**Hydraulic demolition cutter for 6 to 8 t excavators**

**Who needs it**
- Demolition firms that strip steel-framed buildings with small excavators. They cut beams, then pick out and sort the pieces with the same tool.
- Dealers sell it, fit it to carriers of several makes and keep the wearing parts.

**Volume and cost**
- 100 a year.
- Works cost no more than EUR 17,000.

**What it must do**
- Cut steel beams of 200 x 200 x 8 x 12 mm and 350 x 175 x 7 x 11 mm.
- Open at least 680 mm at the tips.
- Give 371 kN at the tips over the whole closing travel, adding the shares of both jaws.
- Close unloaded within 3 s.
- Grip and carry a 500 kg offcut.
- Turn without end under power, with 1.3 kN m at about 106° per second.

**Carrier**
- Oil only, no electric supply at the arm: 274 bar and 80 L/min.
- Many carriers have one two-line circuit for tools, some have a second. The tool must turn on either kind, with a changeover on site using hand tools.
- Mounting pins 45 mm in diameter, 290 mm apart; 232 mm between the tool's mounting faces. Other makes differ by a few millimetres, and dealers need to match them.

**Limits**
- Mass up to 950 kg.
- Length with the jaws closed up to 1,850 mm.

**Conditions**
- Daily work outdoors in rain, dust and falling rubble.
- Greased daily. Cutting edges are renewed on site.
- Hydraulics to ISO 4413, including protection against pressure that the tool itself multiplies.

The designer's answer:

**1. What the targets ask of each jaw**

Half of 371 kN is 185.5 kN per jaw. The tips lie 667 mm from the pivots, so each jaw needs 185.5 x 0.667 = 124 kN m, right up to closing.

In carrying, the mounting sees its worst load with the tool held level and 500 kg at the tips: (8.1 kN x 0.7 m + 4.9 kN x 1.6 m) / 0.29 m = 47 kN per pin. I double this for swinging.

**2. Two cylinders beside the frame**

One cylinder on the axis would keep the jaws in step. For the same work over the same stroke it needs a bore of 170 x √2 = 240 mm, which can't go between frame plates 93 mm apart. It would also push the 118 mm valve block and two 70 mm hose ends above it, taking the tool past 1,850 mm.

Two cylinders beside the frame leave the middle free for oil. The price is that nothing ties the jaws together: the first to touch waits for the second.

**3. A 170 mm bore**

The lever arm is 253 mm open and 222 mm closed, so the closed end decides. A 160 mm bore gives 551 kN x 0.222 m = 122 kN m, too little even without friction. A 170 mm bore gives 622 kN and 138 kN m, which leaves 10% for losses.

A stroke of 142 mm turns each jaw 33.6°. The tips meet with 0.75 mm in hand, so they still pinch thin sheet.

**4. Rod up, barrel down**

The rod is pinned to the frame and the barrel to the jaw. Both oil ports sit in the rod head, which swings only 4°, so the hoses hardly move. With the rod down, its guard would open upward and fill with rubble. Here the guard hangs from the upper pin and opens downward over the barrel.

**5. Pins of 80 mm**

The upper pin carries 311 kN per side at a lever of 42.5 mm: 13.2 kN m, or 263 MPa. Its two 38 mm bushes see 102 MPa over their full length, and 121 MPa on the land left by grease groove and chamfers. Greased hardened steel takes about 120, so the land is at its limit; a 70 mm pin would raise the two figures to 117 and 139 MPa. A 90 mm pin would take another 5 mm from every eye's wall.

**6. Jaws and blades from plate**

Cast jaws would save milling, but each thick casting would need a check for flaws, and I don't expect that and the pattern to pay at 200 jaws a year. I flame-cut one jaw shape from 101.6 mm wear steel, mill it on both sides and use it twice, turned half round. Pockets help to keep the mass down.

Each jaw carries two blades of hardened alloy steel. The inner one has four usable edges, the outer one two. Shims set the 0.7 mm blade gap, and a bronze pad on each frame plate, 0.1 mm off the jaw, takes the force that parts the blades.

**7. A frame that closes the cutting force**

Two quenched-steel plates, 49.8 mm thick at the pivots and 41.5 mm along the waist's edges, carry both cylinder and jaw pins. The cutting force therefore stays inside them, and the slewing ring sees only weight, handling and prying.

**8. Closing in time with 80 L/min**

Filling both bores takes 4.8 s. A valve that returns rod-side oil to the bore sides leaves only the rods' volume to fill: 54 mm/s, or 2.6 s. At 150 bar it lets the rod sides drain, for full force.

A blocked return would raise the rod sides to 274 x 22,698 / 10,426 = 597 bar, so a relief valve holds them to 300 bar. Opening sends back 174 L/min, hence the larger closing line.

**9. Turning without electrics**

A 160 cm³ motor at 120 bar and 85% efficiency gives 260 N m. An 18-tooth pinion in a 90-tooth internal ring makes that 1.3 kN m; driving direct would take an 800 cm³ motor. Internal teeth stay out of the rubble. A two-way swivel on the axis carries the jaw oil.

On one circuit, a sequence valve starts the motor once the open jaws have raised the opening line 200 bar above the closing line. A spool turned by spanner switches the motor to ports for its own lines. A counterbalance valve holds the slew.

**10. A mounting that dealers can match**

Pressed-in adapters carry the 45 mm pins and set the 232 mm gap. Another make needs four other adapters and pins to suit, not another bracket. If its pin spacing differs too, the adapters must be bored off centre.

**How it is made**
- Plates of S355: laser or plasma cut, milled where they fit, then welded or bolted on. This needs welding jigs but no dies, which suits 100 a year.
- Frame: welded with preheat, then bored through both plates in one setting.
- Pins, rods, glands and bosses: turned from bar or thick tube. Cylinder and pivot pins are hardened and ground; rods are chromed.
- Barrels: S355 tube and base, turned, welded through the whole wall, then honed.
- Pinion: hobbed and case-hardened.
- Valve blocks: milled and cross-drilled from C45.
- Bought: slewing ring, motor, cartridge valves, seals, hoses and fasteners.

**Hoses**
- Two supply hoses leave the back of the bracket; five small ones serve the slew.
- Two run from the swivel to the speed-up valve, and four from there to the rod heads.

**Assembly and service**
1. Weld, machine and paint bracket and frame. Press in the adapters and bolt on the ring.
2. Fit bushes, pads, speed-up valve and swivel spindle to the frame, then bolt it to the ring.
3. Lower in swivel housing and motor. Fit the cover and mode valve.
4. Slide in each jaw with its washers, push its pivot pin through, then lock the nut.
5. Slide in each cylinder and push its pins in from behind.
6. Connect hoses, bleed, grease, check the blade gap, fit the covers.
- Fourteen M20 bolts release all the blades. The cartridges come out behind the side covers.
- The tool ships slung from a pipe through its front pin bores and from its rear mounting pin, so that it hangs plumb.

**Check against the brief**
- *Volume:* suited; welding jigs and mandrels are the only dedicated tooling.
- *Cost:* not costed; EUR 17,000 must be shown before release. Plate jaws, one jaw shape and a standard ring and motor serve it.
- *Beams:* to be tested. About 490 mm between the blade ends admits both.
- *Opening:* met, about 765 mm against 680.
- *Tip force:* to be tested. Closed, each jaw has 207 kN before losses; I estimate 190 kN after them, against 185.5. If they pass 10%, the bore must grow.
- *Closing time:* met by calculation, 2.6 s at full flow against 3.
- *500 kg offcut:* missed. The grip force is ample (2 x 0.1 x 185 = 37 kN of friction against 4.9), but only trapped oil holds it. A burst closing hose lets it go. Before release, each rod head's bore port must get a load-holding valve with its own relief, which keeps the jaw shut when any hose bursts. It takes up room in which the hoses now bend, so they must be rerouted and the fit checked. Then the grip must be tested.
- *Turning:* endless. 1.3 kN m at 120 bar leaves nothing for friction in gear and ring, so the motor must run nearer its 138 bar relief setting, which gives 1.5; torque and speed to be tested. On one circuit it turns one way only, with the jaws fully open, so a gripped piece turns only on carriers with a second circuit. Buyers must be asked if that suits sorting.
- *Changeover:* met for the spool, with a hex key for the lock screw and a spanner; the second pair of ports is plugged until needed, and its hoses are still to be drawn.
- *Mounting:* met at 45, 290 and 232 mm, missed for other makes. Their adapters are still to be drawn, once dealers have given each make's pin diameter, spacing and width.
- *Mass:* met only as drawn, 830 kg, which leaves 120 kg for a stronger mounting, larger pivot pins, any thicker frame plates and the load-holding valves, all still to be weighed.
- *Length:* met, about 1,640 mm against 1,850.
- *Rain, rubble, daily grease:* seals, guards and nipples are provided; life to be tested.
- *Edges renewed on site:* met, a hex key frees all fourteen bolts.
- *ISO 4413:* multiplied pressure is limited to 300 bar; the rest is to be verified.

**Weak spots still open**
- A cut 250 mm below the pivots loads a pivot pin with about 1,000 kN. That puts some 190 MPa on its bushes' lands, in short peaks, against about 120. Pin and bushes must grow, and their wear must be tested.
- The frame's waist sees an estimated 250 MPa at a full bite, still to be tested. Inspect it for cracks. Before release, fatigue at its welds must be worked out, and the plates thickened if need be.
- The motor's standard key sees about 300 MPa at the motor's relief setting. The maker must confirm it, or a splined shaft replace it.

**A weak spot I can't accept**
- The mounting isn't sized for prying with the carrier's arm. Operators will pry, and a broken mounting drops the tool: before release, everything from the mounting pins, through the slewing ring and its bolts, to the welds between the frame's flange and plates must be sized for the breakout force of an 8 t carrier at the tips, which may cost mass. The model doesn't yet have this stronger mounting, nor the larger pivot pins and bushes, nor the load-holding valves and their rerouted hoses.

design.py (build123d, millimetres) builds the pieces and their assembly, and ends with product, the parts list, where each made piece names the folder of its shop programs. Its other words: bodies: what moves as one, the first standing still; joins: how the copies of a body hold; joints: a tree, each at 0 in the pose drawn; after: joints that move first; holds_by: the pair that keeps a setting, or hand, or load; stops: copies that meet at the end of a range; loops: pins that close a linkage; couples: gears, screws, belts and cables; cables: drawn only; order: each copy with the way it comes from, and how far; show: about six seconds of the product at work; stands: false if it is held, hung or bolted down; mounted: what a wall, door or bench holds; comes_out: pulls right out; slack: loose by nature, but captive; part_of: the larger machine; yearly: how many are made in a year; spec: the ratings, loads, sizes and flows of such a product; drives: what moves each axis; tools: tool points with their payload. Part 1 of 4:

FILE: design.py
import math
from collections import namedtuple

from build123d import *


# Outlines are lists of corners (x, y, radius). Turned pieces are lists of corners (diameter, z, chamfer) from the top down,
# with grooves (from z, to z, root diameter). Heights are from the line of the jaw pivots.
Turned = namedtuple("Turned", "outside inside grooves", defaults=((), ()))
Thread = namedtuple("Thread", "d pitch drill clear counterbore head", defaults=(0, 0, 0))
Port = namedtuple("Port", "at out thread bore depth")
Cavity = namedtuple("Cavity", "thread tapped steps")  # of a cartridge valve; its steps are (diameter, depth)

M6, M8, M10, M12 = Thread(6, 1, 5, 6.6, 11, 6), Thread(8, 1.25, 6.8, 9, 15, 8), Thread(10, 1.5, 8.5, 11, 18, 10), Thread(12, 1.75, 10.2, 13.5, 21, 12)
M16, M20, M10_FINE = Thread(16, 2, 14, 17.5), Thread(20, 2.5, 17.5, 21, 40), Thread(10, 1, 9)
G14, G38, G12, G34 = Thread(13.157, 1.337, 11.8), Thread(16.662, 1.337, 15.5), Thread(20.955, 1.814, 19), Thread(26.441, 1.814, 24.5)  # ISO 228 pipe threads
PORT_THREAD = {G14: 14.5, G38: 14.5, G12: 16, G34: 19}  # tapped length of a port
LEAD_IN, RUN, PRESS, SINK = 1, 0.1, 0.08, 0.3  # chamfer at a bore's mouth; running clearance; a ground bush's interference; head below its face
LASER_3, LASER_5, PLATE_6, PLATE_13, PLATE_16, PLATE_19, PLATE_25 = 3.04, 4.76, 6.35, 12.7, 15.88, 19.05, 25.4
FINE_PITCH, SQUEEZE = 2, 1.2  # of the large screwed joints; by which a free seal stands proud
SMALL_THREAD, SPACER_THREAD, SPOOL_THREAD, VALVE_THREAD, MOTOR_THREAD, SHAFT_THREAD, INNER_THREAD = 13, 14, 14, 15, 16, 18, 26  # tapped depths
WELD_LEG = 6
ACROSS, FLIP = Rot(90, 0, 0), Rot(180, 0, 0)  # the first turns a flat outline upright, its face toward -y
FACES = [Location(), FLIP]


def polar(radius, angle, centre=(0, 0)):
    return centre[0] + radius * math.cos(math.radians(angle)), centre[1] + radius * math.sin(math.radians(angle))


def circle_of(diameter, count, start=0, centre=(0, 0)):
    return [polar(diameter / 2, start + 360 * k / count, centre) for k in range(count)]


def both_sides(corners):
    """A symmetric outline from its right half."""
    return [*corners, *((-x, *rest) for x, *rest in reversed(corners))]


def rectangle(x0, y0, x1, y1, radius=0):
    return [(x0, y0, radius), (x1, y0, radius), (x1, y1, radius), (x0, y1, radius)]


# ---------------------------------------------------------------- axes
PIVOT_X, PIVOT_HEIGHT = 138, 619.2
UPPER_PIN = (227, 488)
CYLINDER_LENGTH, CYLINDER_LEAN, STROKE, OVERTRAVEL = 425, 20.4, 142, 0.75  # the tips meet with this much stroke in hand, so they pinch the thinnest sheet
LOWER_PIN = polar(CYLINDER_LENGTH, CYLINDER_LEAN - 90, UPPER_PIN)
BORE, ROD_D, BAR, LITRES = 170, 125, 274, 80  # bore, rod and the carrier's flow a minute
PIVOT_D, PIVOT_SEAT, PIN_D, PIN_SEAT = 80, 95, 80, 90  # pins and their bushes' seats
FRAME_GAP, PIVOT_PLAY = 46.5, 0.05  # half the gap between the frame plates; the play of a pivot in its bore and at each side

# ---------------------------------------------------------------- jaw (origin on its pivot; blades face +z; half thicknesses)
JAW_T = 101.6
JAW_HUB, JAW_RIM, JAW_EYE, JAW_WEB, JAW_SMALL_WEB, JAW_TIP, JAW_LEDGE = 45, 41, 38, 23, 30, 22, -1
EYE = (LOWER_PIN[0] - PIVOT_X, LOWER_PIN[1])
JAW_OUTLINE = [(-101, -134, 10), (75, -364, 110), (102, -456, 200), (113, -533, 6), (197, -522, 20), (215, -545, 25), (217, -576, 50), (244, -621, 3),
               (307, -560, 130), (331, -468, 200), (302, -320, 300), (301, -20, 600), (318, 118, 45), (268, 156, 40), (193, 139, 55), (156, 88, 30),
               (152, 52, 20), (84, 34, 30), (42, 80, 40), (-80, 80, 80)]
JAW_POCKET = [(95, -32, 38), (223, 52, 48), (264, -10, 60), (266, -306, 30), (212, -308, 30)]
JAW_POCKET_FLOOR = 3.048
JAW_SMALL_POCKET = [(94, -140, 20), (129, -148, 24), (170, -252, 24), (132, -274, 24), (78, -198, 26)]
JAW_CREASE = [(67, 50), (247, -392)]  # where the thick cutting rib drops to the back
JAW_RIM_END = (330, -433)
TERRACES, TERRACE_SIDE, TERRACE_END, TERRACE_R, TERRACE_FROM = 14, 2.2, 5.5, 26, -270  # the slope from rib to back is milled in steps
JAW_SECTOR = [(-140, 120, 0), (40, 120, 0), (92, 0, 0), (168, -148, 10), (160, -174, 10), (84, -236, 231), (-60, -230, 0), (-140, -180, 0)]  # runs on the wear pad
JAW_SECTOR_RIM = [(55, 80, 0), (92, 0, 0), (168, -148, 0), (200, -148, 0), (200, 200, 0), (55, 200, 0)]
JAW_NOSE_ROOM = [(-140, 120, 0), (40, 120, 0), (125, -48, 0), (86, -54, 10), (44, -215, 0), (-140, -215, 0)]  # the frame's nose swings into it
JAW_EYE_ROOM = [(150, 190, 0), (150, 10, 72), (250, 12, 100), (380, 62, 0), (380, 190, 0)]  # the fork swings in it
JAW_TIP_BLADE_SIDE = [(310, -290, 0), (289, -412, 150), (266, -480, 24), (150, -424, 0), (150, -660, 0), (380, -660, 0), (380, -290, 0)]
JAW_TIP_BOLT_SIDE = [(310, -290, 0), (291, -380, 200), (282, -490, 90), (190, -526, 0), (190, -660, 0), (380, -660, 0), (380, -290, 0)]
JAW_PASSAGE = [(-150, 48, 0), (122, -309, 20), (146, -311, 10), (148, -380, 100), (165, -431, 16), (220, -457, 10), (192, -532, 0), (60, -580, 0), (-190, -150, 0)]  # for the other jaw
WASHER_D, WASHER_T, PIVOT_SHIM_T, WASHER_SEAT_D = 135, 2.66, 0.76, 146  # the shims are picked to set the side play
WASHER_SEAT = FRAME_GAP - PIVOT_PLAY - WASHER_T - PIVOT_SHIM_T
PIVOT_BUSH_L, EYE_BUSH_L = 39, 38

# ---------------------------------------------------------------- blades
BLADE_T, BLADE_GAP, SHIM_T, BLADE_BEVEL = 22, 0.7, 0.46, 0.5
BLADE_SEAT = -(BLADE_GAP / 2 + BLADE_T + SHIM_T)
ROOT_BLADE_L, ROOT_BLADE_W, ROOT_PITCH, ROOT_AT, ROOT_ANGLE = 260, 66, 64, (10.5, -234.5), -52.5
OUTER_PITCH, OUTER_AT, OUTER_ANGLE = 59, (124.4, -424.4), -74
ROOT_HOLES = [(ROOT_PITCH * (k - 1.5), 0) for k in range(4)]
OUTER_HOLES = [(OUTER_PITCH * k, 0) for k in (-1, 0, 1)]
ROOT_BLADE = rectangle(-ROOT_BLADE_L / 2, -ROOT_BLADE_W / 2, ROOT_BLADE_L / 2, ROOT_BLADE_W / 2, 1)  # four edges: it is turned and flipped
OUTER_BLADE_HALF = [(-79, -42, 1), (-42, -32, 110), (22, -31, 200), (97, -44, 4), (105, -24, 4)]
OUTER_BLADE = [*OUTER_BLADE_HALF, *((-x, -y, r) for x, y, r in OUTER_BLADE_HALF)]  # two edges: it is turned end for end
ENTRY_AT, ENTRY_HEADING, ENTRY_DROP, ENTRY_ANGLE = (95, -42), -65, 3, 15  # a ground lead-in on the corners that cross first
ROOT_SEAT = rectangle(-ROOT_BLADE_L / 2 - 0.2, -ROOT_BLADE_W, ROOT_BLADE_L / 2 + 10, ROOT_BLADE_W / 2 + 0.2)  # 0.2 of play, open toward the cut
OUTER_SEAT = [(79.2, 42.2, 0), (42, 32.2, 110), (-22, 31.2, 200), (-97, 44.2, 0), (-108.5, 17, 0), (-90, -80, 0), (127.4, -80, 0)]
SEAT_RELIEF_R, ROOT_RELIEFS, OUTER_RELIEFS = 10.5, [(-124, 27)], [(74, 34), (-93, 35)]  # room for the cutter in the seat's corners
BLADE_BOLT_SEAT, BLADE_BOLT_L, BLADE_WASHER_D, BLADE_WASHER_T = -30.5, 30, 30, 1.5

# ---------------------------------------------------------------- frame (a plate lies on its inner face)
FRAME_T, FRAME_SKIM = 49.8, 1  # the inner face is milled flat
FRAME_FACE, UPPER_PANEL_Z, LOWER_PANEL_Z, EAR_SEAT_Z = 41.5, 38.5, 33.5, 38.5
FRAME_TOP, PAD_R = 575, 80
FRAME_SIDE = [(166, 120, 150), (119, 395, 46), (218, 429, 40), (271, 429, 58), (291, 504, 45), (232, FRAME_TOP, 0)]  # behind the guard's ear it swells round the bush
FRAME_OUTLINE = [*both_sides(FRAME_SIDE), (-227, 23, 85), (-198, -214, 8), (-159, -217, 10), (-100, -140, 10), (88, -141, 60), (256, -25, 86)]
UPPER_PANEL = both_sides([(105, 300, 10), (105, 330, 0), (92, 400, 130), (114, 462, 70), (114, 560, 12)])
LOWER_PANEL = both_sides([(143, 110, 48), (100, 362, 55)])
EAR_SEAT = [(197, 395, 0), (149, 526, 62), (310, 586, 0), (330, 420, 0)]
NOSE_STEPS, NOSE_TOP, NOSE_STEP, NOSE_DROP, NOSE_RIGHT, NOSE_LEFT, NOSE_SLANT = 8, -95, 5.5, 3, 75, -64, 0.78
PAD_NIPPLES, WEAR_PAD_W, PAD_BEVEL = [(-148, -100), (-170, -162)], 44, 0.5
PAD_SCREWS = [tuple(a + share * (b - a) for a, b in zip(*PAD_NIPPLES)) for share in (0.32, 0.68)]  # sunk in the rubbing face
WEAR_PAD_T, PAD_GAP, PAD_SCREW_SEAT, PAD_WELL = 18, 0.1, 11, (15, 2)  # a shim behind it sets its gap to the jaw; the wells hold grease
WEAR_PAD_PROUD = FRAME_GAP - JAW_HUB - PAD_GAP
PAD_SEAT = WEAR_PAD_T + SHIM_T - WEAR_PAD_PROUD
ACCESS_COVER = [(-109, 412, 65), (109, 412, 65), (109, 553, 35), (-109, 553, 35)]
ACCESS_WINDOW = [(-80, 436, 45), (80, 436, 45), (80, 527, 25), (-80, 527, 25)]
ACCESS_SCREWS, COVER_PLAY = both_sides([(34, 423), (90, 453), (99, 515), (51, 541)]), 1
ACCESS_SEAT_Z = UPPER_PANEL_Z - PLATE_13
TYPE_PLATE, TYPE_PLATE_Z, MAKER_PLATE, MAKER_PLATE_Z, LABEL_T, LABEL_MARGIN = (146, 58), 164, (138, 32), 486, 1.21, 5
DRIVE_PIN_D, DRIVE_PIN_L, DRIVE_PIN_HOLE, DRIVE_PIN_DEPTH = 3, 6, 3.4, 7
RIB_X, RIB = 131, [(0, 425, 0), (14, 437, 4), (62, FRAME_TOP, 0), (8, FRAME_TOP, 0), (0, FRAME_TOP - 8, 0)]
LUG_X, LUG_Z, LUG_T, LUG_FOOT_W, LUG_FOOT_H = 75, 269, 16, 29, 7
LUG = [(-65, 0, 0), (-11, 0, 0), (-21, 33, 13), (21, 33, 13), (11, 0, 0), (65, 0, 0), (65, LUG_FOOT_H, 0), (22, 54, 36), (-22, 54, 36), (-65, LUG_FOOT_H, 0)]
FLOOR_Z, FLOOR_L, FLOOR_HOLE = 92, 236, 28
SIDE_LEAN, SIDE_AT, SIDE_COVER = 9.7, (142.5, 228), (254, 91)  # the covers lie flush with the plates' edges, where a spanner reaches their bolts
SPACER_W, SPACERS_AT, SIDE_SCREW_Y = 25.4, (-58, 114), 26  # down the cover from its middle: clear of the waist and of the valve's cartridges
PIVOT_FLANGE_D, PIVOT_FLANGE_T, PIVOT_SCREW_CIRCLE, NUT_AF, NUT_H, PIVOT_THREAD = 152, 16, 122, 97, 38, 64
NIPPLE_RECESS_D, NIPPLE_RECESS, NIPPLE_THREAD, GREASE_HOLE, GREASE_PAST = 22, 14, 8, 5, 4
FRAME_OUT = FRAME_GAP + FRAME_T
PIVOT_END, PIVOT_SHOULDER, PIVOT_GREASE = FRAME_OUT + NUT_H, FRAME_OUT - 4, 23.5
PIVOT_OUTLETS = [face * Pos(0, PIVOT_D / 2, PIVOT_GREASE) * Rot(-90, 0, 0) for face in FACES]  # upright, on the neutral axis of the cutting load
DOWEL_D, DOWEL_L, DOWEL_OUT, DOWEL_AT, DOWEL_HOLE = 8, 20, 8, (0, PIVOT_SCREW_CIRCLE / 2), (8.5, 10)  # clocks the pin's head
PIVOT_PIN = Turned([(PIVOT_THREAD, PIVOT_END, 2), (PIVOT_THREAD, PIVOT_SHOULDER, 0), (PIVOT_D - PIVOT_PLAY, PIVOT_SHOULDER, LEAD_IN), (PIVOT_D - PIVOT_PLAY, -FRAME_OUT, 0),
                    (PIVOT_FLANGE_D, -FRAME_OUT, 0.5), (PIVOT_FLANGE_D, -FRAME_OUT - PIVOT_FLANGE_T, 2)], (),
                   [(PIVOT_SHOULDER, PIVOT_SHOULDER + 4, PIVOT_THREAD - 3), (-FRAME_OUT, -FRAME_OUT + 4, PIVOT_D - 1)])
PIVOT_NUT = Turned([(NUT_AF - 3, NUT_H, 0), (113, NUT_H - 5, 0), (113, PIVOT_FLANGE_T, 0), (PIVOT_FLANGE_D, PIVOT_FLANGE_T, 2), (PIVOT_FLANGE_D, 0, 0.5)],
                   [(PIVOT_THREAD, NUT_H, 1.5), (PIVOT_THREAD, 0, 1.5)])


def bush(bore, seat, length):
    """Case-hardened, with a grease groove. Its bore is ground over by as much as it closes when it is pressed in."""
    return Turned([(seat + PRESS, length, LEAD_IN), (seat + PRESS, 0, LEAD_IN)], [(bore + PRESS, length, LEAD_IN), (bore + PRESS, 0, LEAD_IN)],
                  [(length / 2 - 2, length / 2 + 2, bore + 3)])


PIVOT_BUSH, EYE_BUSH = bush(PIVOT_D, PIVOT_SEAT, PIVOT_BUSH_L), bush(PIN_D, PIN_SEAT, EYE_BUSH_L)

# ---------------------------------------------------------------- cylinder (origin on the upper pin, z along it, x outward)
ROD_HEAD_R, ROD_HEAD_W, ROD_SHOULDER, ROD_FLAT_END, ROD_END = 52, 92, -68, -77, -329
GLAND_TOP, BARREL_TOP, GLAND_END, BARREL_FLOOR, BARREL_SEAM, BARREL_END = -78, -84, -144, -335, -320, -360
FLOOR_BLEND = 10  # the base is a cup: its floor runs into the wall in a radius, below the seam
PISTON_TOP = GLAND_END - STROKE
BARREL_D, GLAND_THREAD, PISTON_THREAD, PISTON_PILOT = 228, 180, 90, 92
ROD_WAY_X, ROD_WAY_Y, ROD_WAY_END = -18, 18, -61  # the two long oil ways lie beside the line of thrust and stop well short of the eye
ROD_PORT_YS, ROD_PORT_Z, ROD_OUTLET_Z, OIL_WAY, BORE_WAY = (-20, 23), -53, PISTON_TOP + 9, 10, 14
ROD = Turned([(ROD_D, ROD_HEAD_R, 0), (ROD_D, PISTON_TOP + 3, 0), (ROD_D - 2.2, PISTON_TOP, 0), (PISTON_PILOT - RUN, PISTON_TOP, 0), (PISTON_PILOT - RUN, PISTON_TOP - 14, 0),
              (PISTON_THREAD, PISTON_TOP - 14, 0), (PISTON_THREAD, ROD_END, 1.5)], (),
             [(PISTON_TOP - 9.2, PISTON_TOP - 5, 86.4), (PISTON_TOP - 18, PISTON_TOP - 14, PISTON_THREAD - 3)])
GUIDE_W, GUIDE_T, ROD_GUIDE_T, PISTON_SEAL_W, PISTON_SEAL_ROOT = 9.7, 2, 1.5, 8, BORE - 16
PISTON_GUIDES, PISTON_SEAL_Z = [PISTON_TOP - depth for depth in (12.2, 35.2)], PISTON_TOP - 23
PISTON = Turned([(BORE - 0.8, PISTON_TOP, 0.5), (BORE - 0.8, BARREL_FLOOR, FLOOR_BLEND)],
                [(PISTON_PILOT, PISTON_TOP, 1.5), (PISTON_PILOT, PISTON_TOP - 16, 0), (PISTON_THREAD, PISTON_TOP - 16, 0), (PISTON_THREAD, BARREL_FLOOR, 1.5)],
                [*((z, z + GUIDE_W, BORE - 2 * GUIDE_T) for z in PISTON_GUIDES), (PISTON_SEAL_Z, PISTON_SEAL_Z + PISTON_SEAL_W, PISTON_SEAL_ROOT)])
PISTON_LOCK_Z, PISTON_LOCK_L, PISTON_LOCK_MOUTH = PISTON_GUIDES[1] + GUIDE_W / 2, 20, 8.5
SPANNER_HOLE, SPANNER_DEPTH, PISTON_SPANNER, GLAND_SPANNER = 10, 12, circle_of(126, 2, 90), circle_of(160, 4, 45)
GLAND_LOCKS = circle_of(202, 12)  # once the gland is tight, the barrel is drilled and tapped for the lock screw through the outboard hole
WIPER_Z, WIPER_W, WIPER_D, ROD_SEAL_Z, ROD_SEAL_W, ROD_SEAL_D = GLAND_TOP - 8.5, 6, 133, GLAND_TOP - 35.8, 12.4, 145
GLAND_GUIDES, GLAND_RING_Z, GLAND_RING_W, GLAND_RING_ROOT = [GLAND_TOP - 20.7, GLAND_TOP - 48.4], GLAND_END + 13, 7.4, BORE - 8.2
GLAND = Turned([(222, GLAND_TOP, 1), (222, BARREL_TOP, 0), (GLAND_THREAD, BARREL_TOP, 0), (GLAND_THREAD, BARREL_TOP - 27, 1.5), (BORE - RUN, BARREL_TOP - 27, 0), (BORE - RUN, GLAND_END, 2)],
               [(ROD_D + 0.4, GLAND_TOP, 0.5), (ROD_D + 0.4, GLAND_END + 14, 0.5), (142, GLAND_END + 14, 0), (142, GLAND_END, 1)],
               [(BARREL_TOP - 4, BARREL_TOP, GLAND_THREAD - 3), (GLAND_RING_Z, GLAND_RING_Z + GLAND_RING_W, GLAND_RING_ROOT), (WIPER_Z, WIPER_Z + WIPER_W, WIPER_D),
                (ROD_SEAL_Z, ROD_SEAL_Z + ROD_SEAL_W, ROD_SEAL_D), *((z, z + GUIDE_W, ROD_D + 2 * ROD_GUIDE_T) for z in GLAND_GUIDES)])
RUN_OUT_D = BORE + 1  # the hone runs out in the base's cup; only the piston's skirt enters
SEAM_ROOT_D, SEAM_ROOT, SEAM_W = RUN_OUT_D + 3, 6, 16  # the weld's groove goes down to a thin lip, which melts through into the base's register
REGISTER_D, TUBE_END = SEAM_ROOT_D + RUN, BARREL_SEAM - 1.5
BARREL_TUBE = Turned([(BARREL_D, BARREL_TOP, 1.5), (BARREL_D, BARREL_SEAM + SEAM_W, 0), (SEAM_ROOT_D, BARREL_SEAM + SEAM_ROOT, 0), (SEAM_ROOT_D, TUBE_END, 0.5)],
                     [(GLAND_THREAD, BARREL_TOP, 1), (GLAND_THREAD, BARREL_TOP - 34, 0), (BORE, BARREL_TOP - 34, 2), (BORE, TUBE_END, 0.5)],
                     [(BARREL_TOP - 34, BARREL_TOP - 30, GLAND_THREAD + 0.6)])
FORK_D, FORK_R, FORK_FACE, FORK_SLOT, FORK_ROOT, FORK_FLAT_END, CAP_RECESS = 206, 57, 92, JAW_EYE + 0.5, 13, BARREL_END - 3, 4
BARREL_BASE = Turned([(BARREL_D, BARREL_SEAM, 0), (BARREL_D, BARREL_END, 7), (FORK_D, BARREL_END, 0), (FORK_D, -CYLINDER_LENGTH - FORK_R, 0)])
GUARD_D, GUARD_SEAM, GUARD_END, STRIP_Z, STRIP_W, STRIP_D = 245, -225, -243, -240, 12, 234
GUARD_RIM = Turned([(257, -217, 4), (257, GUARD_END, 1.5)], [(GUARD_D + 0.4, -217, 0.5), (GUARD_D + 0.4, GUARD_SEAM, 0), (BARREL_D + 1, GUARD_SEAM, 0.5), (BARREL_D + 1, GUARD_END, 1)],
                   [(STRIP_Z, STRIP_Z + STRIP_W, STRIP_D)])
GUARD_TOP_D, GUARD_TOP_CUT, GUARD_EAR_R, GUARD_EAR_Y = 240, -62, 53, FRAME_GAP + EAR_SEAT_Z + 0.5
EAR_PLAY, LID_EDGE, LID_TOP = 0.3, -56, -70  # play for welded ears; a lid under the hoses keeps rubble off the gland
GUARD_DRAIN_D, GUARD_DRAIN_Z = 20, -205  # in the seam on the low, inboard side, open to the gland when the jaws are shut
CAP_D, CAP_T, CAP_PILOT, CAP_HOLE, CAP_SCREWS = 72, 10, 3, 19, circle_of(44, 4, 45)
STUB_D, REAR_CAP_D = 65, 87  # each pin goes in from behind, under a larger cap, and ends in front in a stub that takes no thrust
STUB_HOLE, REAR_EAR_BORE = STUB_D + EAR_PLAY, PIN_D + EAR_PLAY
UPPER_CAP_Y, LOWER_CAP_Y, CAP_THREAD = GUARD_EAR_Y + PLATE_13, FORK_FACE - CAP_RECESS, 18
FORK_LIP_Y, FORK_RELIEF_D, FORK_RELIEF_W = LOWER_CAP_Y - 6, PIN_D + 1, 3  # the fork's bore ends at a lip under the front cap, in a relief for the hone
UPPER_GREASE, LOWER_GREASE = (FRAME_GAP + EYE_BUSH_L / 2,), (EYE_BUSH_L / 2,)  # an outlet under each bush, on the neutral axis
PIN_LOCK_L, PIN_LOCK_D, PIN_LOCK_DEPTH, FORK_LOCK_Y = 20, 12.5, 8, 68  # an M12 set screw in a pocket keeps each pin from turning
UPPER_LOCK, LOWER_LOCK = Rot(0, 90, 0), Pos(0, 0, -FORK_LOCK_Y) * ACROSS  # seen from the pin: in the middle of the rod's eye, and under the fork's rear ear


def stepped_pin(half, shoulder):
    return Turned([(STUB_D - RUN, half, LEAD_IN), (STUB_D - RUN, shoulder, LEAD_IN), (PIN_D - RUN, shoulder, LEAD_IN), (PIN_D - RUN, -half, LEAD_IN)])


def piloted_cap(outside, pin):
    return Turned([(outside, CAP_T, 1.5), (outside, 0, 0.5), (pin - RUN, 0, 0), (pin - RUN, -CAP_PILOT, 0.5)], [(CAP_HOLE, CAP_T, 0.5), (CAP_HOLE, -CAP_PILOT, 0.5)])


SHOULDER_ROOM = 1  # between a pin's shoulder and the ear or lip in front of it
UPPER_PIN_BAR, LOWER_PIN_BAR = stepped_pin(UPPER_CAP_Y - CAP_PILOT, GUARD_EAR_Y - SHOULDER_ROOM), stepped_pin(LOWER_CAP_Y - CAP_PILOT, FORK_LIP_Y - SHOULDER_ROOM)
PIN_CAP, REAR_CAP = piloted_cap(CAP_D, STUB_D), piloted_cap(REAR_CAP_D, PIN_D)
FORK_BORE = Turned([(STUB_HOLE + 2 * LEAD_IN, LOWER_CAP_Y, 0), (STUB_HOLE, LOWER_CAP_Y - LEAD_IN, 0), (STUB_HOLE, FORK_LIP_Y, 0), (FORK_RELIEF_D, FORK_LIP_Y, 0),
                    (FORK_RELIEF_D, FORK_LIP_Y - FORK_RELIEF_W, 0), (PIN_D, FORK_LIP_Y - FORK_RELIEF_W, 0), (PIN_D, LEAD_IN - LOWER_CAP_Y, 0), (PIN_D + 2 * LEAD_IN, -LOWER_CAP_Y, 0)])

# ---------------------------------------------------------------- slewing ring and its drive
RING_SEAT, RING_LOW, RING_TOP, RING_D, RING_RACE, RING_BALL, RING_BALLS = 594, 606, 648, 522, 451, 20, 60
RING_PILOT_TOP, RING_PILOT_LOW, RING_TEETH_FROM, RING_TEETH_TO = 446, 384, 602, 642
OUTER_CIRCLE, INNER_CIRCLE, RING_BOLTS = 496, 410, 30
RING_GREASE_ANGLES = (60, 120)  # two nipples at the back, between bolts
OUTER_BOLTS = circle_of(OUTER_CIRCLE, RING_BOLTS, 90)
RING_THROUGH, RING_TAPPED = [p for p in OUTER_BOLTS if abs(p[0]) > 170], [p for p in OUTER_BOLTS if abs(p[0]) < 170]
INNER_BOLTS = [(x, y) for x, y in circle_of(INNER_CIRCLE, RING_BOLTS, 90) if abs(y) > 160 or 95 < abs(y) < 110 or abs(y) < 30]  # none at the ribs and plates
FLANGE_R, FLANGE_EAR, FLANGE_PILOT_BORE, SWIVEL_PILOT = 228, (236, 94), 360, 90
GEAR_GREASE, GEAR_DRAINS, GEAR_DRAIN_D = (-172, 50), both_sides([(165, 0)]), 10  # a nipple over the teeth, and drains in the gear room's floor
MODULE, PINION_TEETH, RING_TEETH, BACKLASH, ROOT_BLEND = 4, 18, 90, 0.2, 1.8
MOTOR_Y = MODULE * (RING_TEETH - PINION_TEETH) / 2
MOTOR_PILOT, MOTOR_BOLT_X, MOTOR_FLANGE_T, MOTOR_R, MOTOR_H, MOTOR_PORT_FACE = 82.55, 53.2, 14, 43, 150, 48  # SAE A two-bolt flange
SHAFT_D, SHAFT_SHOULDER, SHAFT_END, KEY_W, KEY_H, KEY_L, KEY_TOP = 25, -12, -55, 8, 7, 32, 15.5  # from the motor's flange; DIN 6885 key
PINION_L, PINION_W, PINION_HUB, PINION_RECESS_D, PINION_RECESS = 50, 40, 54, 34, 6.5
PINION = Turned([(PINION_HUB, PINION_L, 0.5), (PINION_HUB, PINION_W, 0), (MODULE * (PINION_TEETH + 2), PINION_W, 0.5), (MODULE * (PINION_TEETH + 2), 0, 0.5)],
                [(SHAFT_D, PINION_L, 0.5), (SHAFT_D, PINION_RECESS, 0.5), (PINION_RECESS_D, PINION_RECESS, 0), (PINION_RECESS_D, 0, 0.5)])
ROTATION_VALVE, ROTATION_VALVE_Z, ROTATION_SCREWS = (80, 32, 60), 111, [(x, z) for x in (-18, 18) for z in (-20, 20)]

# ---------------------------------------------------------------- bracket
DECK, BASE_FRONT, BASE_HALF = RING_TOP + 16, -304, 160
CHEEK_X, CHEEK_FRONT, CHEEK_BACK = 135, -298, 208
MOUNT_PINS, MOUNT_D, BOSS_HOLE, BOSS_BORE = [(-180, 930), (110, 930)], 45, 80, 60
CHEEK = [(CHEEK_FRONT, DECK, 0), (CHEEK_BACK, DECK, 0), (CHEEK_BACK, 831, 40), (142, 1012, 58), (-35, 918, 120), (-198, 1005, 58), (CHEEK_FRONT, 865, 3)]
FRONT_Y, FRONT_TOP, BACK_Y, SNIPE = -296, 858, 194, 20
FRONT_PLATE = both_sides([(CHEEK_X - SNIPE, DECK, 0), (CHEEK_X - SNIPE, DECK + SNIPE, SNIPE - 2), (CHEEK_X, DECK + SNIPE, 0), (CHEEK_X, FRONT_TOP, 0)])
FRONT_FILLET_L = FRONT_TOP - DECK - SNIPE
BACK_PLATE = both_sides([(112, 765, 25), (112, DECK, 0), (CHEEK_X, DECK, 0), (CHEEK_X, 825, 0)])
DIAL_Z, BRACKET_COVER, COVER_BOLTS = 744, rectangle(-101, -70, 101, 106, 6), both_sides([(87, -55), (87, 88)])  # about the dial
COVER_WASHER_T = 2.5
FRONT_WINDOW = rectangle(-48, DIAL_Z - 48, 48, DIAL_Z + 48, 12)
BOSS_IN, BOSS_OUT, ADAPTER_FLANGE = 7, 12, 12
CHEEK_BOSS = Turned([(96, PLATE_16 + BOSS_OUT, 2), (96, PLATE_16, 0), (BOSS_HOLE - 1, PLATE_16, 0), (BOSS_HOLE - 1, -BOSS_IN, 1)],
                    [(BOSS_BORE, PLATE_16 + BOSS_OUT, LEAD_IN), (BOSS_BORE, -BOSS_IN, LEAD_IN)])
ADAPTER_BOSS = Turned([(BOSS_BORE + PRESS, PLATE_16 + BOSS_OUT - 1, LEAD_IN), (BOSS_BORE + PRESS, -BOSS_IN, 0), (72, -BOSS_IN, 0), (72, -BOSS_IN - ADAPTER_FLANGE, 1.5)],
                      [(MOUNT_D, PLATE_16 + BOSS_OUT - 1, LEAD_IN), (MOUNT_D, -BOSS_IN - ADAPTER_FLANGE, LEAD_IN)])
BOSS_X, FLAG_ARM, FLAG_R, FLAG_EYE_R, FLAG_WASHER_T = CHEEK_X + PLATE_16 + BOSS_OUT, 80, 38, 20, 3  # a flag locks each mounting pin to a tapped boss
FLAG_BOSSES, FLAG_BOSS_D, FLAG_BOSS_HOLE = [(y, z - FLAG_ARM) for y, z in MOUNT_PINS], 36, 30
FLAG_BOSS = Turned([(FLAG_BOSS_D, PLATE_16 + BOSS_OUT, 1), (FLAG_BOSS_D, PLATE_16, 0), (FLAG_BOSS_HOLE - 1, PLATE_16, 0), (FLAG_BOSS_HOLE - 1, 0, 1)])
LINK_PIN = Turned([(MOUNT_D - RUN, BOSS_X + PLATE_13 + 9, LEAD_IN), (MOUNT_D - RUN, -BOSS_X - 3, 2)])
HANGING_BAR_D, HANGING_BAR_WALL, HANGING_BAR_L, HANGING_BAR_X = 42.4, 3.6, 900, 27

# ---------------------------------------------------------------- mode valve (z = 0 at the back of the bracket cover)
MODE_W, MODE_L, SPOOL_D, MODE_STATIONS, MODE_WAY = 72, 84, 25, (-26, -58), 6
SPOOL_RING_Z, BLOCK_RING_Z, MODE_RING_W, SPOOL_RING_ROOT, BLOCK_RING_ROOT = -10, -74, 3.6, 20.8, 29.2  # the front O-ring is on the spool and the rear one in the block: neither passes a port
SPOOL_END = -MODE_L - 0.4  # its end float
MODE_SCREWS = [(-27, 27), (27, 27), (0, -29)]  # with the dial off, a key reaches them through the scale plate
MODE_PORTS = [Port((x * MODE_W / 2, y * MODE_W / 2, z), (x, y, 0), G14, MODE_WAY, MODE_W / 2 - 8) for z, side in zip(MODE_STATIONS, (-1, 1)) for x, y in ((side, 0), (0, -side), (0, side))]  # motor, jaw line, own line
SPOOL_WAYS = [(port.at[2], port.out) for port in MODE_PORTS[0:2] + MODE_PORTS[3:5]]
DIAL_D, DIAL_SEAT, SCALE_D, STEM_AF, STEM_FOOT, STEM_TOP, MODE_TURN = 84, PLATE_13 + LABEL_T, 99, 22, 20, 38, 90
MODE_SPOOL = Turned([(SPOOL_D - 0.03, STEM_TOP, 1.5), (SPOOL_D - 0.03, SPOOL_END, LEAD_IN)], (), [(SPOOL_RING_Z - MODE_RING_W / 2, SPOOL_RING_Z + MODE_RING_W / 2, SPOOL_RING_ROOT)])
LOCK_R, LOCK_ANGLE, LOCK_L, STOP_R, STOP_ANGLE, STOP_HEAD, WINDOW_ANGLE = 25, 212, 16, 39, 302, 10.5, 110
LOCK_HOLES, STOP_AT, SCALE_PINS = [polar(LOCK_R, LOCK_ANGLE + turn) for turn in (0, MODE_TURN)], polar(STOP_R, STOP_ANGLE), [polar(46, angle) for angle in (55, 146)]
DIAL_GUARD_H, DIAL_GUARD_HOLES, STEM_DIMPLE = 30, circle_of(117, 4, 45), (4, 3)
DIAL_GUARD = Turned([(134, DIAL_GUARD_H, 1.5), (134, 0, 0)], [(100, DIAL_GUARD_H, 1), (100, 0, 0)])

# ---------------------------------------------------------------- swivel and speed-up valve
# Opening the jaws returns 174 L/min through the closing line, so this is G3/4 and DN19 throughout; the opening line, at 80 L/min, is G1/2 and DN12.
UP, DOWN, AHEAD, BEHIND, RIGHTWARD, LEFTWARD = (0, 0, 1), (0, 0, -1), (0, -1, 0), (0, 1, 0), (1, 0, 0), (-1, 0, 0)
Line = namedtuple("Line", "side z thread way x")  # a jaw line through the swivel: its side, its level over the bracket's floor, and its place in the spindle
CLOSING, OPENING = LINES = Line(-1, 32, G34, 19, -21), Line(1, 70, G12, 14, 23)
SWIVEL_D, SWIVEL_BODY, SWIVEL_H, SWIVEL_FLANGE_T, SWIVEL_FLAT, SPOT_D = 70, 120, 100, 12, 57, {G14: 28, G12: 34, G34: 40}
SWIVEL_SEALS, SWIVEL_SEAL_W, SWIVEL_SEAL_D, OIL_GROOVE_D = (12, 52, 88), 5, 81, 80  # the oil grooves are in the housing
WAIST_D, WAIST_RAMP = 67, 4  # the spindle's cross holes open in waists with 20 degree ramps, so the seals pass over no edge
SHOULDER_D, SHOULDER_L, SHOULDER_THREAD, FLOAT_HOLE = 10, 10, 13, 11.5  # the housing rides on the spindle, and floats under four ISO 7379 shoulder screws as the ring runs out
HOUSING_FLANGE_T, HOUSING_NOSE, HOUSING_RING_D, HOUSING_STEP = SHOULDER_L - 0.3, SWIVEL_PILOT - 3, 100, 2.9  # an O-ring round the step keeps water out of the gear room
SWIVEL_HOUSING = Turned([(SWIVEL_BODY, SWIVEL_H, 1), (SWIVEL_BODY, HOUSING_FLANGE_T, 0), (160, HOUSING_FLANGE_T, 1), (160, HOUSING_STEP, 0.5), (HOUSING_RING_D, HOUSING_STEP, 0),
                         (HOUSING_RING_D, 0, 0.3), (HOUSING_NOSE, 0, 0), (HOUSING_NOSE, -4, 0.5)], [(SWIVEL_D, SWIVEL_H, LEAD_IN), (SWIVEL_D, -4, 2)],
                        sorted([*((z - SWIVEL_SEAL_W / 2, z + SWIVEL_SEAL_W / 2, SWIVEL_SEAL_D) for z in SWIVEL_SEALS),
                                *((line.z - line.way / 2 - 1, line.z + line.way / 2 + 1, OIL_GROOVE_D) for line in LINES)]))
SUPPLY_PORTS = [Port((line.side * SWIVEL_FLAT, 0, line.z), (line.side, 0, 0), line.thread, line.way, 30) for line in LINES]
PILOT_PORTS = [Port((0, -SWIVEL_FLAT, line.z), AHEAD, G14, MODE_WAY, 30) for line in LINES]
DRAIN_PORT = Port((SWIVEL_FLAT, 0, CLOSING.z), RIGHTWARD, G14, MODE_WAY, 30)
HOUSING_PORTS, HOUSING_WALL = [*SUPPLY_PORTS, *PILOT_PORTS, DRAIN_PORT], 25  # the first port is tapped right through the wall
HOUSING_SCREWS, SWIVEL_COVER_SCREWS, SPINDLE_SCREWS = circle_of(140, 4, 45), circle_of(102, 4, 45), circle_of(110, 4, 45)
SPINDLE_RISE, SPINDLE_FOOT = DECK - RING_SEAT, FRAME_TOP - RING_SEAT
SWIVEL_SPINDLE = Turned([(SWIVEL_D - RUN, SPINDLE_RISE + SWIVEL_H - 2, 2), (SWIVEL_D - RUN, SWIVEL_FLANGE_T, 0), (130, SWIVEL_FLANGE_T, 1), (130, 0, 0.5), (SWIVEL_PILOT - RUN, 0, 0),
                         (SWIVEL_PILOT - RUN, SPINDLE_FOOT, LEAD_IN)])
SPINDLE_WAISTS = [(SPINDLE_RISE + line.z - line.way / 2 - 0.5, SPINDLE_RISE + line.z + line.way / 2 + 0.5) for line in LINES]
SPINDLE_PORTS = [Port((line.x, 0, SPINDLE_FOOT), DOWN, line.thread, line.way, SPINDLE_RISE + line.z + 4 - SPINDLE_FOOT) for line in LINES]
SPINDLE_CROSSINGS = [(Plane((line.side * SWIVEL_D / 2, 0, SPINDLE_RISE + line.z), z_dir=(line.side, 0, 0)).location, line.way, SWIVEL_D / 2 - abs(line.x) - 1) for line in LINES]

# The speed-up valve has three levels. On top, the bore sides' gallery runs past the cartridges. In the middle the rod sides' gallery joins the noses of
# a counterbalance valve (right) and a pilot-to-close check valve (left). Below, a lane takes the opening line to both.
VALVE_L, VALVE_W, VALVE_H, BORE_LEVEL, ROD_LEVEL, LANE_LEVEL, GALLERY_Y = 202, 84, 118, 88, 52, 19, 24
VALVE_SCREWS = [(-22, -30), (22, -30), (0, 30)]  # a straight driver reaches them between the open jaws
THREE_PORT = Cavity(Thread(26.988, 2.117, 25), 16.5, [(25, 24), (23.8, 47), (22.2, 58)])  # size 12 short three-port cavity, 1 1/16-12 UN
TWO_PORT = Cavity(Thread(20, 1.5, 18.5), 14.5, [(18.5, 27), (17.5, 39)])  # M20 x 1.5 two-port cavity
CAVITY_RAMP, CAVITY_SPARE = 30, 3.5  # the lead-in of each step, for its seal; thread beyond the cartridge's own
PILOT_X, SIDE_PORT_X = VALVE_L / 2 - 20, VALVE_L / 2 - 39
CLOSE_X, OPEN_X, ROD_OUTLETS = 2, 42, [(34, GALLERY_Y), (-30, -GALLERY_Y)]  # 40 or more between the hose nuts, for a crowfoot spanner
VALVE_CAVITIES = [Port((VALVE_L / 2, 0, ROD_LEVEL), RIGHTWARD, THREE_PORT, BORE_WAY, VALVE_L / 2 + 2), Port((-VALVE_L / 2, 0, ROD_LEVEL), LEFTWARD, THREE_PORT, BORE_WAY, VALVE_L / 2 + 2),
                  Port((-VALVE_L / 2, -GALLERY_Y, BORE_LEVEL), LEFTWARD, TWO_PORT, OIL_WAY, VALVE_L / 2 + ROD_OUTLETS[1][0])]  # counterbalance, check and relief valves
VALVE_INLETS = [Port((CLOSE_X, 0, VALVE_H), UP, G34, CLOSING.way, VALVE_H - BORE_LEVEL), Port((OPEN_X, -GALLERY_Y, VALVE_H), UP, G12, OPENING.way, VALVE_H - LANE_LEVEL + 3)]
VALVE_BORE_PORTS = [Port((PILOT_X, 0, VALVE_H), UP, G12, BORE_WAY, VALVE_H - BORE_LEVEL), Port((-SIDE_PORT_X, 0, VALVE_H), UP, G12, BORE_WAY, VALVE_H - ROD_LEVEL)]
VALVE_ROD_PORTS = [Port((x, y, VALVE_H), UP, G38, OIL_WAY, VALVE_H - ROD_LEVEL + 3) for x, y in ROD_OUTLETS]
VALVE_GALLERIES = [  # plugged drillings, the small ones first
    *(Port((x, math.copysign(VALVE_W / 2, y), ROD_LEVEL), (0, math.copysign(1, y), 0), G14, OIL_WAY, VALVE_W / 2) for x, y in ROD_OUTLETS),
    Port((-PILOT_X, VALVE_W / 2, BORE_LEVEL), BEHIND, G14, OIL_WAY, VALVE_W / 2 + GALLERY_Y),  # the relief valve's outlet
    Port((-PILOT_X, 0, 0), DOWN, G14, MODE_WAY, ROD_LEVEL),  # the check valve's pilot
    Port((SIDE_PORT_X, 0, 0), DOWN, G38, BORE_WAY, ROD_LEVEL), Port((OPEN_X, -VALVE_W / 2, LANE_LEVEL), AHEAD, G38, BORE_WAY, VALVE_W / 2),
    Port((-VALVE_L / 2, 0, LANE_LEVEL), LEFTWARD, G38, G38.drill, VALVE_L / 2 + SIDE_PORT_X + 3), Port((VALVE_L / 2, 0, BORE_LEVEL), RIGHTWARD, G12, CLOSING.way, VALVE_L / 2 + PILOT_X)]
VALVE_PORTS = [*VALVE_INLETS, *VALVE_BORE_PORTS, *VALVE_ROD_PORTS, *VALVE_GALLERIES]
Fitting = namedtuple("Fitting", "thread stud flats ferrule hose length bore")  # for compact 350 bar hose: DN6, DN10, DN12 and DN19
SMALL, MIDDLE, LARGE, MAIN = Fitting(G14, 11, 19, 18, 13, 42, 6), Fitting(G38, 11, 22, 22, 17, 48, 9), Fitting(G12, 13, 27, 28, 21, 54, 11), Fitting(G34, 15, 32, 38, 29, 70, 17)
SMALL_DROP, LARGE_DROP, MAIN_DROP = 24, 30, 36  # from an elbow's seat to its hose
MAIN_REACH, LARGE_REACH = 54, 122  # long adapters bring the spindle's two hose nuts down to the access window, one below the other
HANGING_HOSES, HOSE_END_Z, HOSE_GUARD_L = [(239, 490), (-110, 490)], 175, 300
PILOT_HOSE_X, PILOT_HOSE_Z = 70, 800
CHECK_VALVE, SEQUENCE_BODY = (19, 45), (-16, 30, 36, 12, 64)  # across flats and length; the sequence valve's line body from x to x, its depth, and from z to z
SEQUENCE_DRAIN = Port((0, -SEQUENCE_BODY[2] / 2, 25), AHEAD, G14, MODE_WAY, 16)

# ================================================================ sketches and cutters that many pieces share
def outline(corners, z=0):
    """A flat face with rounded corners, at height z."""
    points, arcs = [Vector(x, y, z) for x, y, _ in corners], []
    for k, (point, (_, _, radius)) in enumerate(zip(points, corners)):
        back, ahead = (points[k - 1] - point).normalized(), (points[(k + 1) % len(points)] - point).normalized()
        half = math.radians(back.get_angle(ahead)) / 2
        reach = radius / math.tan(half)
        arcs.append((point + back * reach, point + (back + ahead).normalized() * (radius / math.sin(half) - radius) if radius else None, point + ahead * reach))
    edges = [Edge.make_three_point_arc(*arc) for arc in arcs if arc[1] is not None]
    edges += [Edge.make_line(a[2], b[0]) for a, b in zip(arcs, arcs[1:] + arcs[:1]) if (a[2] - b[0]).length > 1e-6]
    face = Face(Wire(edges))
    return face if face.normal_at().Z > 0 else -face


def chamfered(turned):
    """The outside and the inside of a turned piece as points (radius, z), from the top down."""
    inside = turned.inside or [(0, turned.outside[0][1], 0), (0, turned.outside[-1][1], 0)]
    ring = [*turned.outside, *reversed(inside)]
    points, broken = [Vector(d / 2, z) for d, z, _ in ring], []
    for k, (point, (_, _, size)) in enumerate(zip(points, ring)):
        ends = [point + (points[n % len(ring)] - point).normalized() * size for n in (k - 1, k + 1)] if size else [point]
        broken.append([(p.X, p.Y) for p in ends])
    count = len(turned.outside)
    return sum(broken[:count], []), sum(broken[count:], [])[::-1]


def groove_mouth(turned, groove):
    """Whether a groove lies outside, and the diameter that it is sunk from."""
    z, root = (groove[0] + groove[1]) / 2, groove[2]
    walls = [(side is turned.outside, a[0]) for side in (turned.outside, turned.inside) for a, b in zip(side, side[1:]) if b[1] < z < a[1]]
    return min(walls, key=lambda wall: abs(wall[1] - root))


def half_section(turned):
    outside, inside = chamfered(turned)
    with BuildSketch(Plane.XZ) as half:
        Polygon(*inside, *outside[::-1], align=None)
        for groove in turned.grooves:
            outer, mouth = groove_mouth(turned, groove)
            air = mouth / 2 + (0.5 if outer else -0.5)
            with Locations(((air + groove[2] / 2) / 2, (groove[0] + groove[1]) / 2)):
                Rectangle(abs(air - groove[2] / 2), groove[1] - groove[0], mode=Mode.SUBTRACT)
    return half.sketch


def drilling(*steps, point=True):
    """What a stepped hole takes out: steps of (diameter, depth) down from z = 0, ending in a drill's point."""
    profile, top = [(0, 0)], 0
    for diameter, depth in steps:
        profile, top = profile + [(diameter / 2, -top), (diameter / 2, -depth)], depth
    with BuildPart() as cutter:
        with BuildSketch(Plane.XZ):
            Polygon(*profile, (0, -top - point * 0.3 * steps[-1][0]), align=None)
        revolve(axis=Axis.Z)
    return cutter.part


def tap_drill_depth(thread, depth):
    return depth + 3 * thread.pitch


def tapping(thread, depth):
    return drilling((thread.d, depth), (thread.drill, tap_drill_depth(thread, depth)))


def porting(port):
    """A tapped port with the oil way behind it, in its place."""
    tapped = PORT_THREAD[port.thread]
    with BuildPart() as cutter:
        with Locations(mouth(port)):
            add(tapping(port.thread, tapped))
            add(drilling((port.bore, port.depth)))
    return cutter.part


def cavity_steps(cavity):
    """The corners (diameter, depth) of a cavity's wall, with a ramp down to each smaller step."""
    corners = [(cavity.steps[0][0], 0), cavity.steps[0]]
    for (wide, top), (narrow, depth) in zip(cavity.steps, cavity.steps[1:]):
        corners += [(narrow, top + (wide - narrow) / 2 / math.tan(math.radians(CAVITY_RAMP))), (narrow, depth)]
    return corners


def cavity_cutter(port):
    """A cartridge's cavity with the oil way from its nose, in its place."""
    cavity = port.thread
    with BuildPart() as cutter:
        with Locations(mouth(port)):
            add(turned_part(Turned([(d, -depth, 0) for d, depth in cavity_steps(cavity)])))
            add(drilling((cavity.thread.d, cavity.tapped), (port.bore, port.depth)))
    return cutter.part


def mouth(port, toward=None):
    return Plane(port.at, x_dir=toward, z_dir=port.out).location


def lined_bore(diameter, low, high):
    """What a through bore with a lead-in at each end takes out."""
    radius = diameter / 2
    with BuildPart() as cutter:
        with BuildSketch(Plane.XZ):
            Polygon((0, low), (radius + LEAD_IN, low), (radius, low + LEAD_IN), (radius, high - LEAD_IN), (radius + LEAD_IN, high), (0, high), align=None)
        revolve(axis=Axis.Z)
    return cutter.part


def at_height(points, z):
    return [(x, y, z) for x, y in points]


def laid(points, at, angle):
    """Points or corners turned by an angle and moved to a place."""
    return [(*polar(math.hypot(x, y), math.degrees(math.atan2(y, x)) + angle, at), *rest) for x, y, *rest in points]


def label_holes(size, z=0):
    return [(x * (size[0] / 2 - LABEL_MARGIN), z + y * (size[1] / 2 - LABEL_MARGIN)) for x in (-1, 0, 1) for y in (-1, 1)]


def turned_part(turned):
    with BuildPart() as part:
        revolve(half_section(turned), Axis.Z)
    return part.part


def plate_part(corners, thickness, holes=(), diameter=0):
    with BuildPart() as plate:
        extrude(outline(corners), thickness)
        if holes:
            with Locations(*holes):
                Hole(diameter / 2)
    return plate.part


# ================================================================ jaws
BLADE_BOLTS = laid(ROOT_HOLES, ROOT_AT, ROOT_ANGLE) + laid(OUTER_HOLES, OUTER_AT, OUTER_ANGLE)


def jaw_back(step):
    """The jaw's back behind the cutting rib; each further step lies deeper and stands off from the rib."""
    (x0, y0), (x1, y1) = JAW_CREASE
    slant, fall = (x1 - x0) / (y1 - y0), (JAW_RIM_END[1] - y1) / (JAW_RIM_END[0] - x1)
    side, end = step * TERRACE_SIDE, step * TERRACE_END
    rise = (end + fall * side) / (1 - fall * slant)
    corner = (x1 + side + slant * rise, y1 + rise, TERRACE_R)
    start = (x1 + side + slant * (TERRACE_FROM - y1), TERRACE_FROM, 0)
    return [start, corner, (JAW_RIM_END[0] + 40, JAW_RIM_END[1] + end + 40 * fall, 0), (JAW_RIM_END[0] + 40, TERRACE_FROM, 0)]


def jaw_rim(side):
    """All of the back that lies at the rim's level."""
    start, corner, end, _ = jaw_back(TERRACES - 1)
    inner = [(*JAW_CREASE[0], 0), (140, -80, 0)] if side > 0 else JAW_SECTOR_RIM[1:3]
    return [(55, 200, 0), (55, 80, 0), *inner, (start[0] - 12, TERRACE_FROM + 30, 0), corner, end, (end[0], 200, 0)]


def jaw_levels(side):
    """The milled levels of the blade side (1) and of the bolt side (-1), from the face inward: (name, face, height from the middle)."""
    drop = (JAW_T / 2 - JAW_RIM) / TERRACES
    levels = [(f"terrace {k + 1}", outline(jaw_back(k)), JAW_T / 2 - (k + 1) * drop) for k in range(TERRACES - 1)]
    levels += [("hub face", outline(JAW_NOSE_ROOM if side > 0 else JAW_SECTOR), JAW_HUB), ("back", outline(jaw_rim(side)), JAW_RIM), ("eye face", outline(JAW_EYE_ROOM), JAW_EYE),
               ("washer seat", Face(Wire.make_circle(WASHER_SEAT_D / 2)), WASHER_SEAT), ("tip", outline(JAW_TIP_BLADE_SIDE if side > 0 else JAW_TIP_BOLT_SIDE), JAW_TIP)]
    return levels + [("passage for the other jaw", outline(JAW_PASSAGE), JAW_LEDGE), ("blade seat", blade_seat(), BLADE_SEAT)] * (side > 0)


def blade_seat():
    with BuildSketch() as seat:
        add([outline(laid(ROOT_SEAT, ROOT_AT, ROOT_ANGLE)), outline(laid(OUTER_SEAT, OUTER_AT, OUTER_ANGLE))])
        with Locations(*laid(ROOT_RELIEFS, ROOT_AT, ROOT_ANGLE), *laid(OUTER_RELIEFS, OUTER_AT, OUTER_ANGLE)):
            Circle(SEAT_RELIEF_R)
    return seat.sketch.face()


def jaw_pocket(corners, floor):
    with BuildPart() as cutter:
        extrude(outline(corners, floor), JAW_T / 2)
        fillet(cutter.edges().group_by(Axis.Z)[0], JAW_POCKET_FLOOR)
    return cutter.part


def make_jaw():
    with BuildPart() as jaw:
        extrude(outline(JAW_OUTLINE), JAW_T / 2, both=True)
        for side in (1, -1):
            for _, face, level in jaw_levels(side):
                extrude(face.moved(Pos(0, 0, side * level)), JAW_T, dir=(0, 0, side), mode=Mode.SUBTRACT)
        pocket = jaw_pocket(JAW_POCKET, JAW_WEB)
        add([pocket, pocket.mirror(Plane.XY), jaw_pocket(JAW_SMALL_POCKET, JAW_SMALL_WEB)], mode=Mode.SUBTRACT)
        add(lined_bore(PIVOT_SEAT, -WASHER_SEAT, WASHER_SEAT), mode=Mode.SUBTRACT)
        with Locations(EYE):
            add(lined_bore(PIN_SEAT, -JAW_EYE, JAW_EYE), mode=Mode.SUBTRACT)
        with Locations(*(Pos(x, y, -JAW_T / 2) * Rot(180, 0, 0) for x, y in BLADE_BOLTS)):
            CounterBoreHole(M20.clear / 2, M20.counterbore / 2, JAW_T / 2 + BLADE_BOLT_SEAT, JAW_T / 2)
    return jaw.part


def blade(corners, holes):
    with BuildPart() as part:
        extrude(outline(corners), BLADE_T)
        chamfer(part.edges().filter_by(Plane.XY), BLADE_BEVEL)  # the shear edges are square, with this small bevel against chipping
        with Locations(*holes):
            Hole(M20.d / 2)
    return part.part


def make_root_blade():
    return blade(ROOT_BLADE, ROOT_HOLES)


def make_outer_blade():
    with BuildPart() as part:
        add(blade(OUTER_BLADE, OUTER_HOLES))
        for turn in (0, 180):
            with Locations(Rot(0, 0, turn) * Pos(*ENTRY_AT, BLADE_T - ENTRY_DROP) * Rot(0, 0, ENTRY_HEADING) * Rot(0, ENTRY_ANGLE, 0)):
                Box(ROOT_BLADE_W, ROOT_BLADE_W, BLADE_T, align=(Align.CENTER, Align.CENTER, Align.MIN), mode=Mode.SUBTRACT)
    return part.part


def make_root_shim():
    return plate_part(rectangle(-ROOT_BLADE_L / 2 + 1, -ROOT_BLADE_W / 2 + 1, ROOT_BLADE_L / 2 - 1, ROOT_BLADE_W / 2 - 1, 3), SHIM_T, ROOT_HOLES, M20.clear)


def make_outer_shim():
    return plate_part([(x - math.copysign(1, x), y - math.copysign(1, y), max(r, 3)) for x, y, r in OUTER_BLADE], SHIM_T, OUTER_HOLES, M20.clear)


def make_pivot_bush():
    return turned_part(PIVOT_BUSH)


def make_eye_bush():
    return turned_part(EYE_BUSH)


def pivot_washer(thickness):
    with BuildPart() as washer:
        with BuildSketch():
            Circle(WASHER_D / 2)
            Circle(PIVOT_D / 2 + 0.25, mode=Mode.SUBTRACT)
        extrude(amount=thickness)
    return washer.part


def make_thrust_washer():
    return pivot_washer(WASHER_T)


def make_pivot_shim():
    return pivot_washer(PIVOT_SHIM_T)


def grease_way(end, outlet):
    """The nipple's thread and the drilling from a pin's end to below its outlet."""
    return drilling((M10_FINE.d, NIPPLE_THREAD), (M10_FINE.drill, end - outlet + GREASE_PAST))


def make_pivot_pin():
    with BuildPart() as pin:
        revolve(half_section(PIVOT_PIN), Axis.Z)
        for turn, end in ((0, PIVOT_END), (180, FRAME_OUT + PIVOT_FLANGE_T)):
            with Locations(Rot(turn, 0, 0) * Pos(0, 0, end)):
                add(drilling((NIPPLE_RECESS_D, NIPPLE_RECESS), point=False), mode=Mode.SUBTRACT)
            with Locations(Rot(turn, 0, 0) * Pos(0, 0, end - NIPPLE_RECESS)):
                add(grease_way(end - NIPPLE_RECESS, PIVOT_GREASE), mode=Mode.SUBTRACT)
        with Locations(*PIVOT_OUTLETS):
            add(drilling((GREASE_HOLE, PIVOT_D / 2)), mode=Mode.SUBTRACT)
        with Locations((*DOWEL_AT, -FRAME_OUT)):
            Hole(DOWEL_D / 2, PIVOT_FLANGE_T)
        with Locations(Pos(0, 0, -FRAME_OUT - PIVOT_FLANGE_T) * Rot(180, 0, 0)), PolarLocations(PIVOT_SCREW_CIRCLE / 2, 6):
            CounterBoreHole(M10.clear / 2, M10.counterbore / 2, M10.head + SINK, PIVOT_FLANGE_T)
    return pin.part


def make_pivot_nut():
    with BuildPart() as nut:
        revolve(half_section(PIVOT_NUT), Axis.Z)
        with BuildSketch(Plane.XY.offset(PIVOT_FLANGE_T)):
            Circle(PIVOT_FLANGE_D / 2)
            RegularPolygon(NUT_AF / 2, 6, major_radius=False, rotation=30, mode=Mode.SUBTRACT)
        extrude(amount=NUT_H, mode=Mode.SUBTRACT)
        with Locations((0, 0, PIVOT_FLANGE_T)), PolarLocations(PIVOT_SCREW_CIRCLE / 2, 6):
            CounterBoreHole(M10.clear / 2, M10.counterbore / 2, M10.head + SINK, PIVOT_FLANGE_T)
    return nut.part


# ================================================================ frame
PIVOTS, UPPER_PINS = both_sides([(PIVOT_X, 0)]), both_sides([UPPER_PIN])
PIVOT_SCREWS = [p for pivot in PIVOTS for p in circle_of(PIVOT_SCREW_CIRCLE, 6, 0, pivot)]
PIVOT_DOWELS = [(x + DOWEL_AT[0], y + DOWEL_AT[1]) for x, y in PIVOTS]
PIVOT_PAD = rectangle(-PIVOT_X - PAD_R, -PAD_R, PIVOT_X + PAD_R, PAD_R, PAD_R)
PIVOT_THREAD_DEPTH = 23
ACCESS_SEAT = [(x + math.copysign(COVER_PLAY, x), z + math.copysign(COVER_PLAY, z - MAKER_PLATE_Z), r + COVER_PLAY) for x, z, r in ACCESS_COVER]


def nose_step(k):
    top = NOSE_TOP - k * NOSE_STEP
    return [(NOSE_LEFT + NOSE_SLANT * (top - NOSE_TOP), top, 14), (NOSE_LEFT - NOSE_SLANT * 55, NOSE_TOP - 55, 0), (NOSE_LEFT - 20, NOSE_TOP - 90, 0), (NOSE_RIGHT, NOSE_TOP - 90, 0), (NOSE_RIGHT, top, 10)]


def wear_pad_face(play=0):
    with BuildSketch() as pad:
        (x0, y0), (x1, y1) = PAD_NIPPLES
        SlotCenterPoint(((x0 + x1) / 2, (y0 + y1) / 2), PAD_NIPPLES[0], WEAR_PAD_W + play)
    return pad.sketch.face()
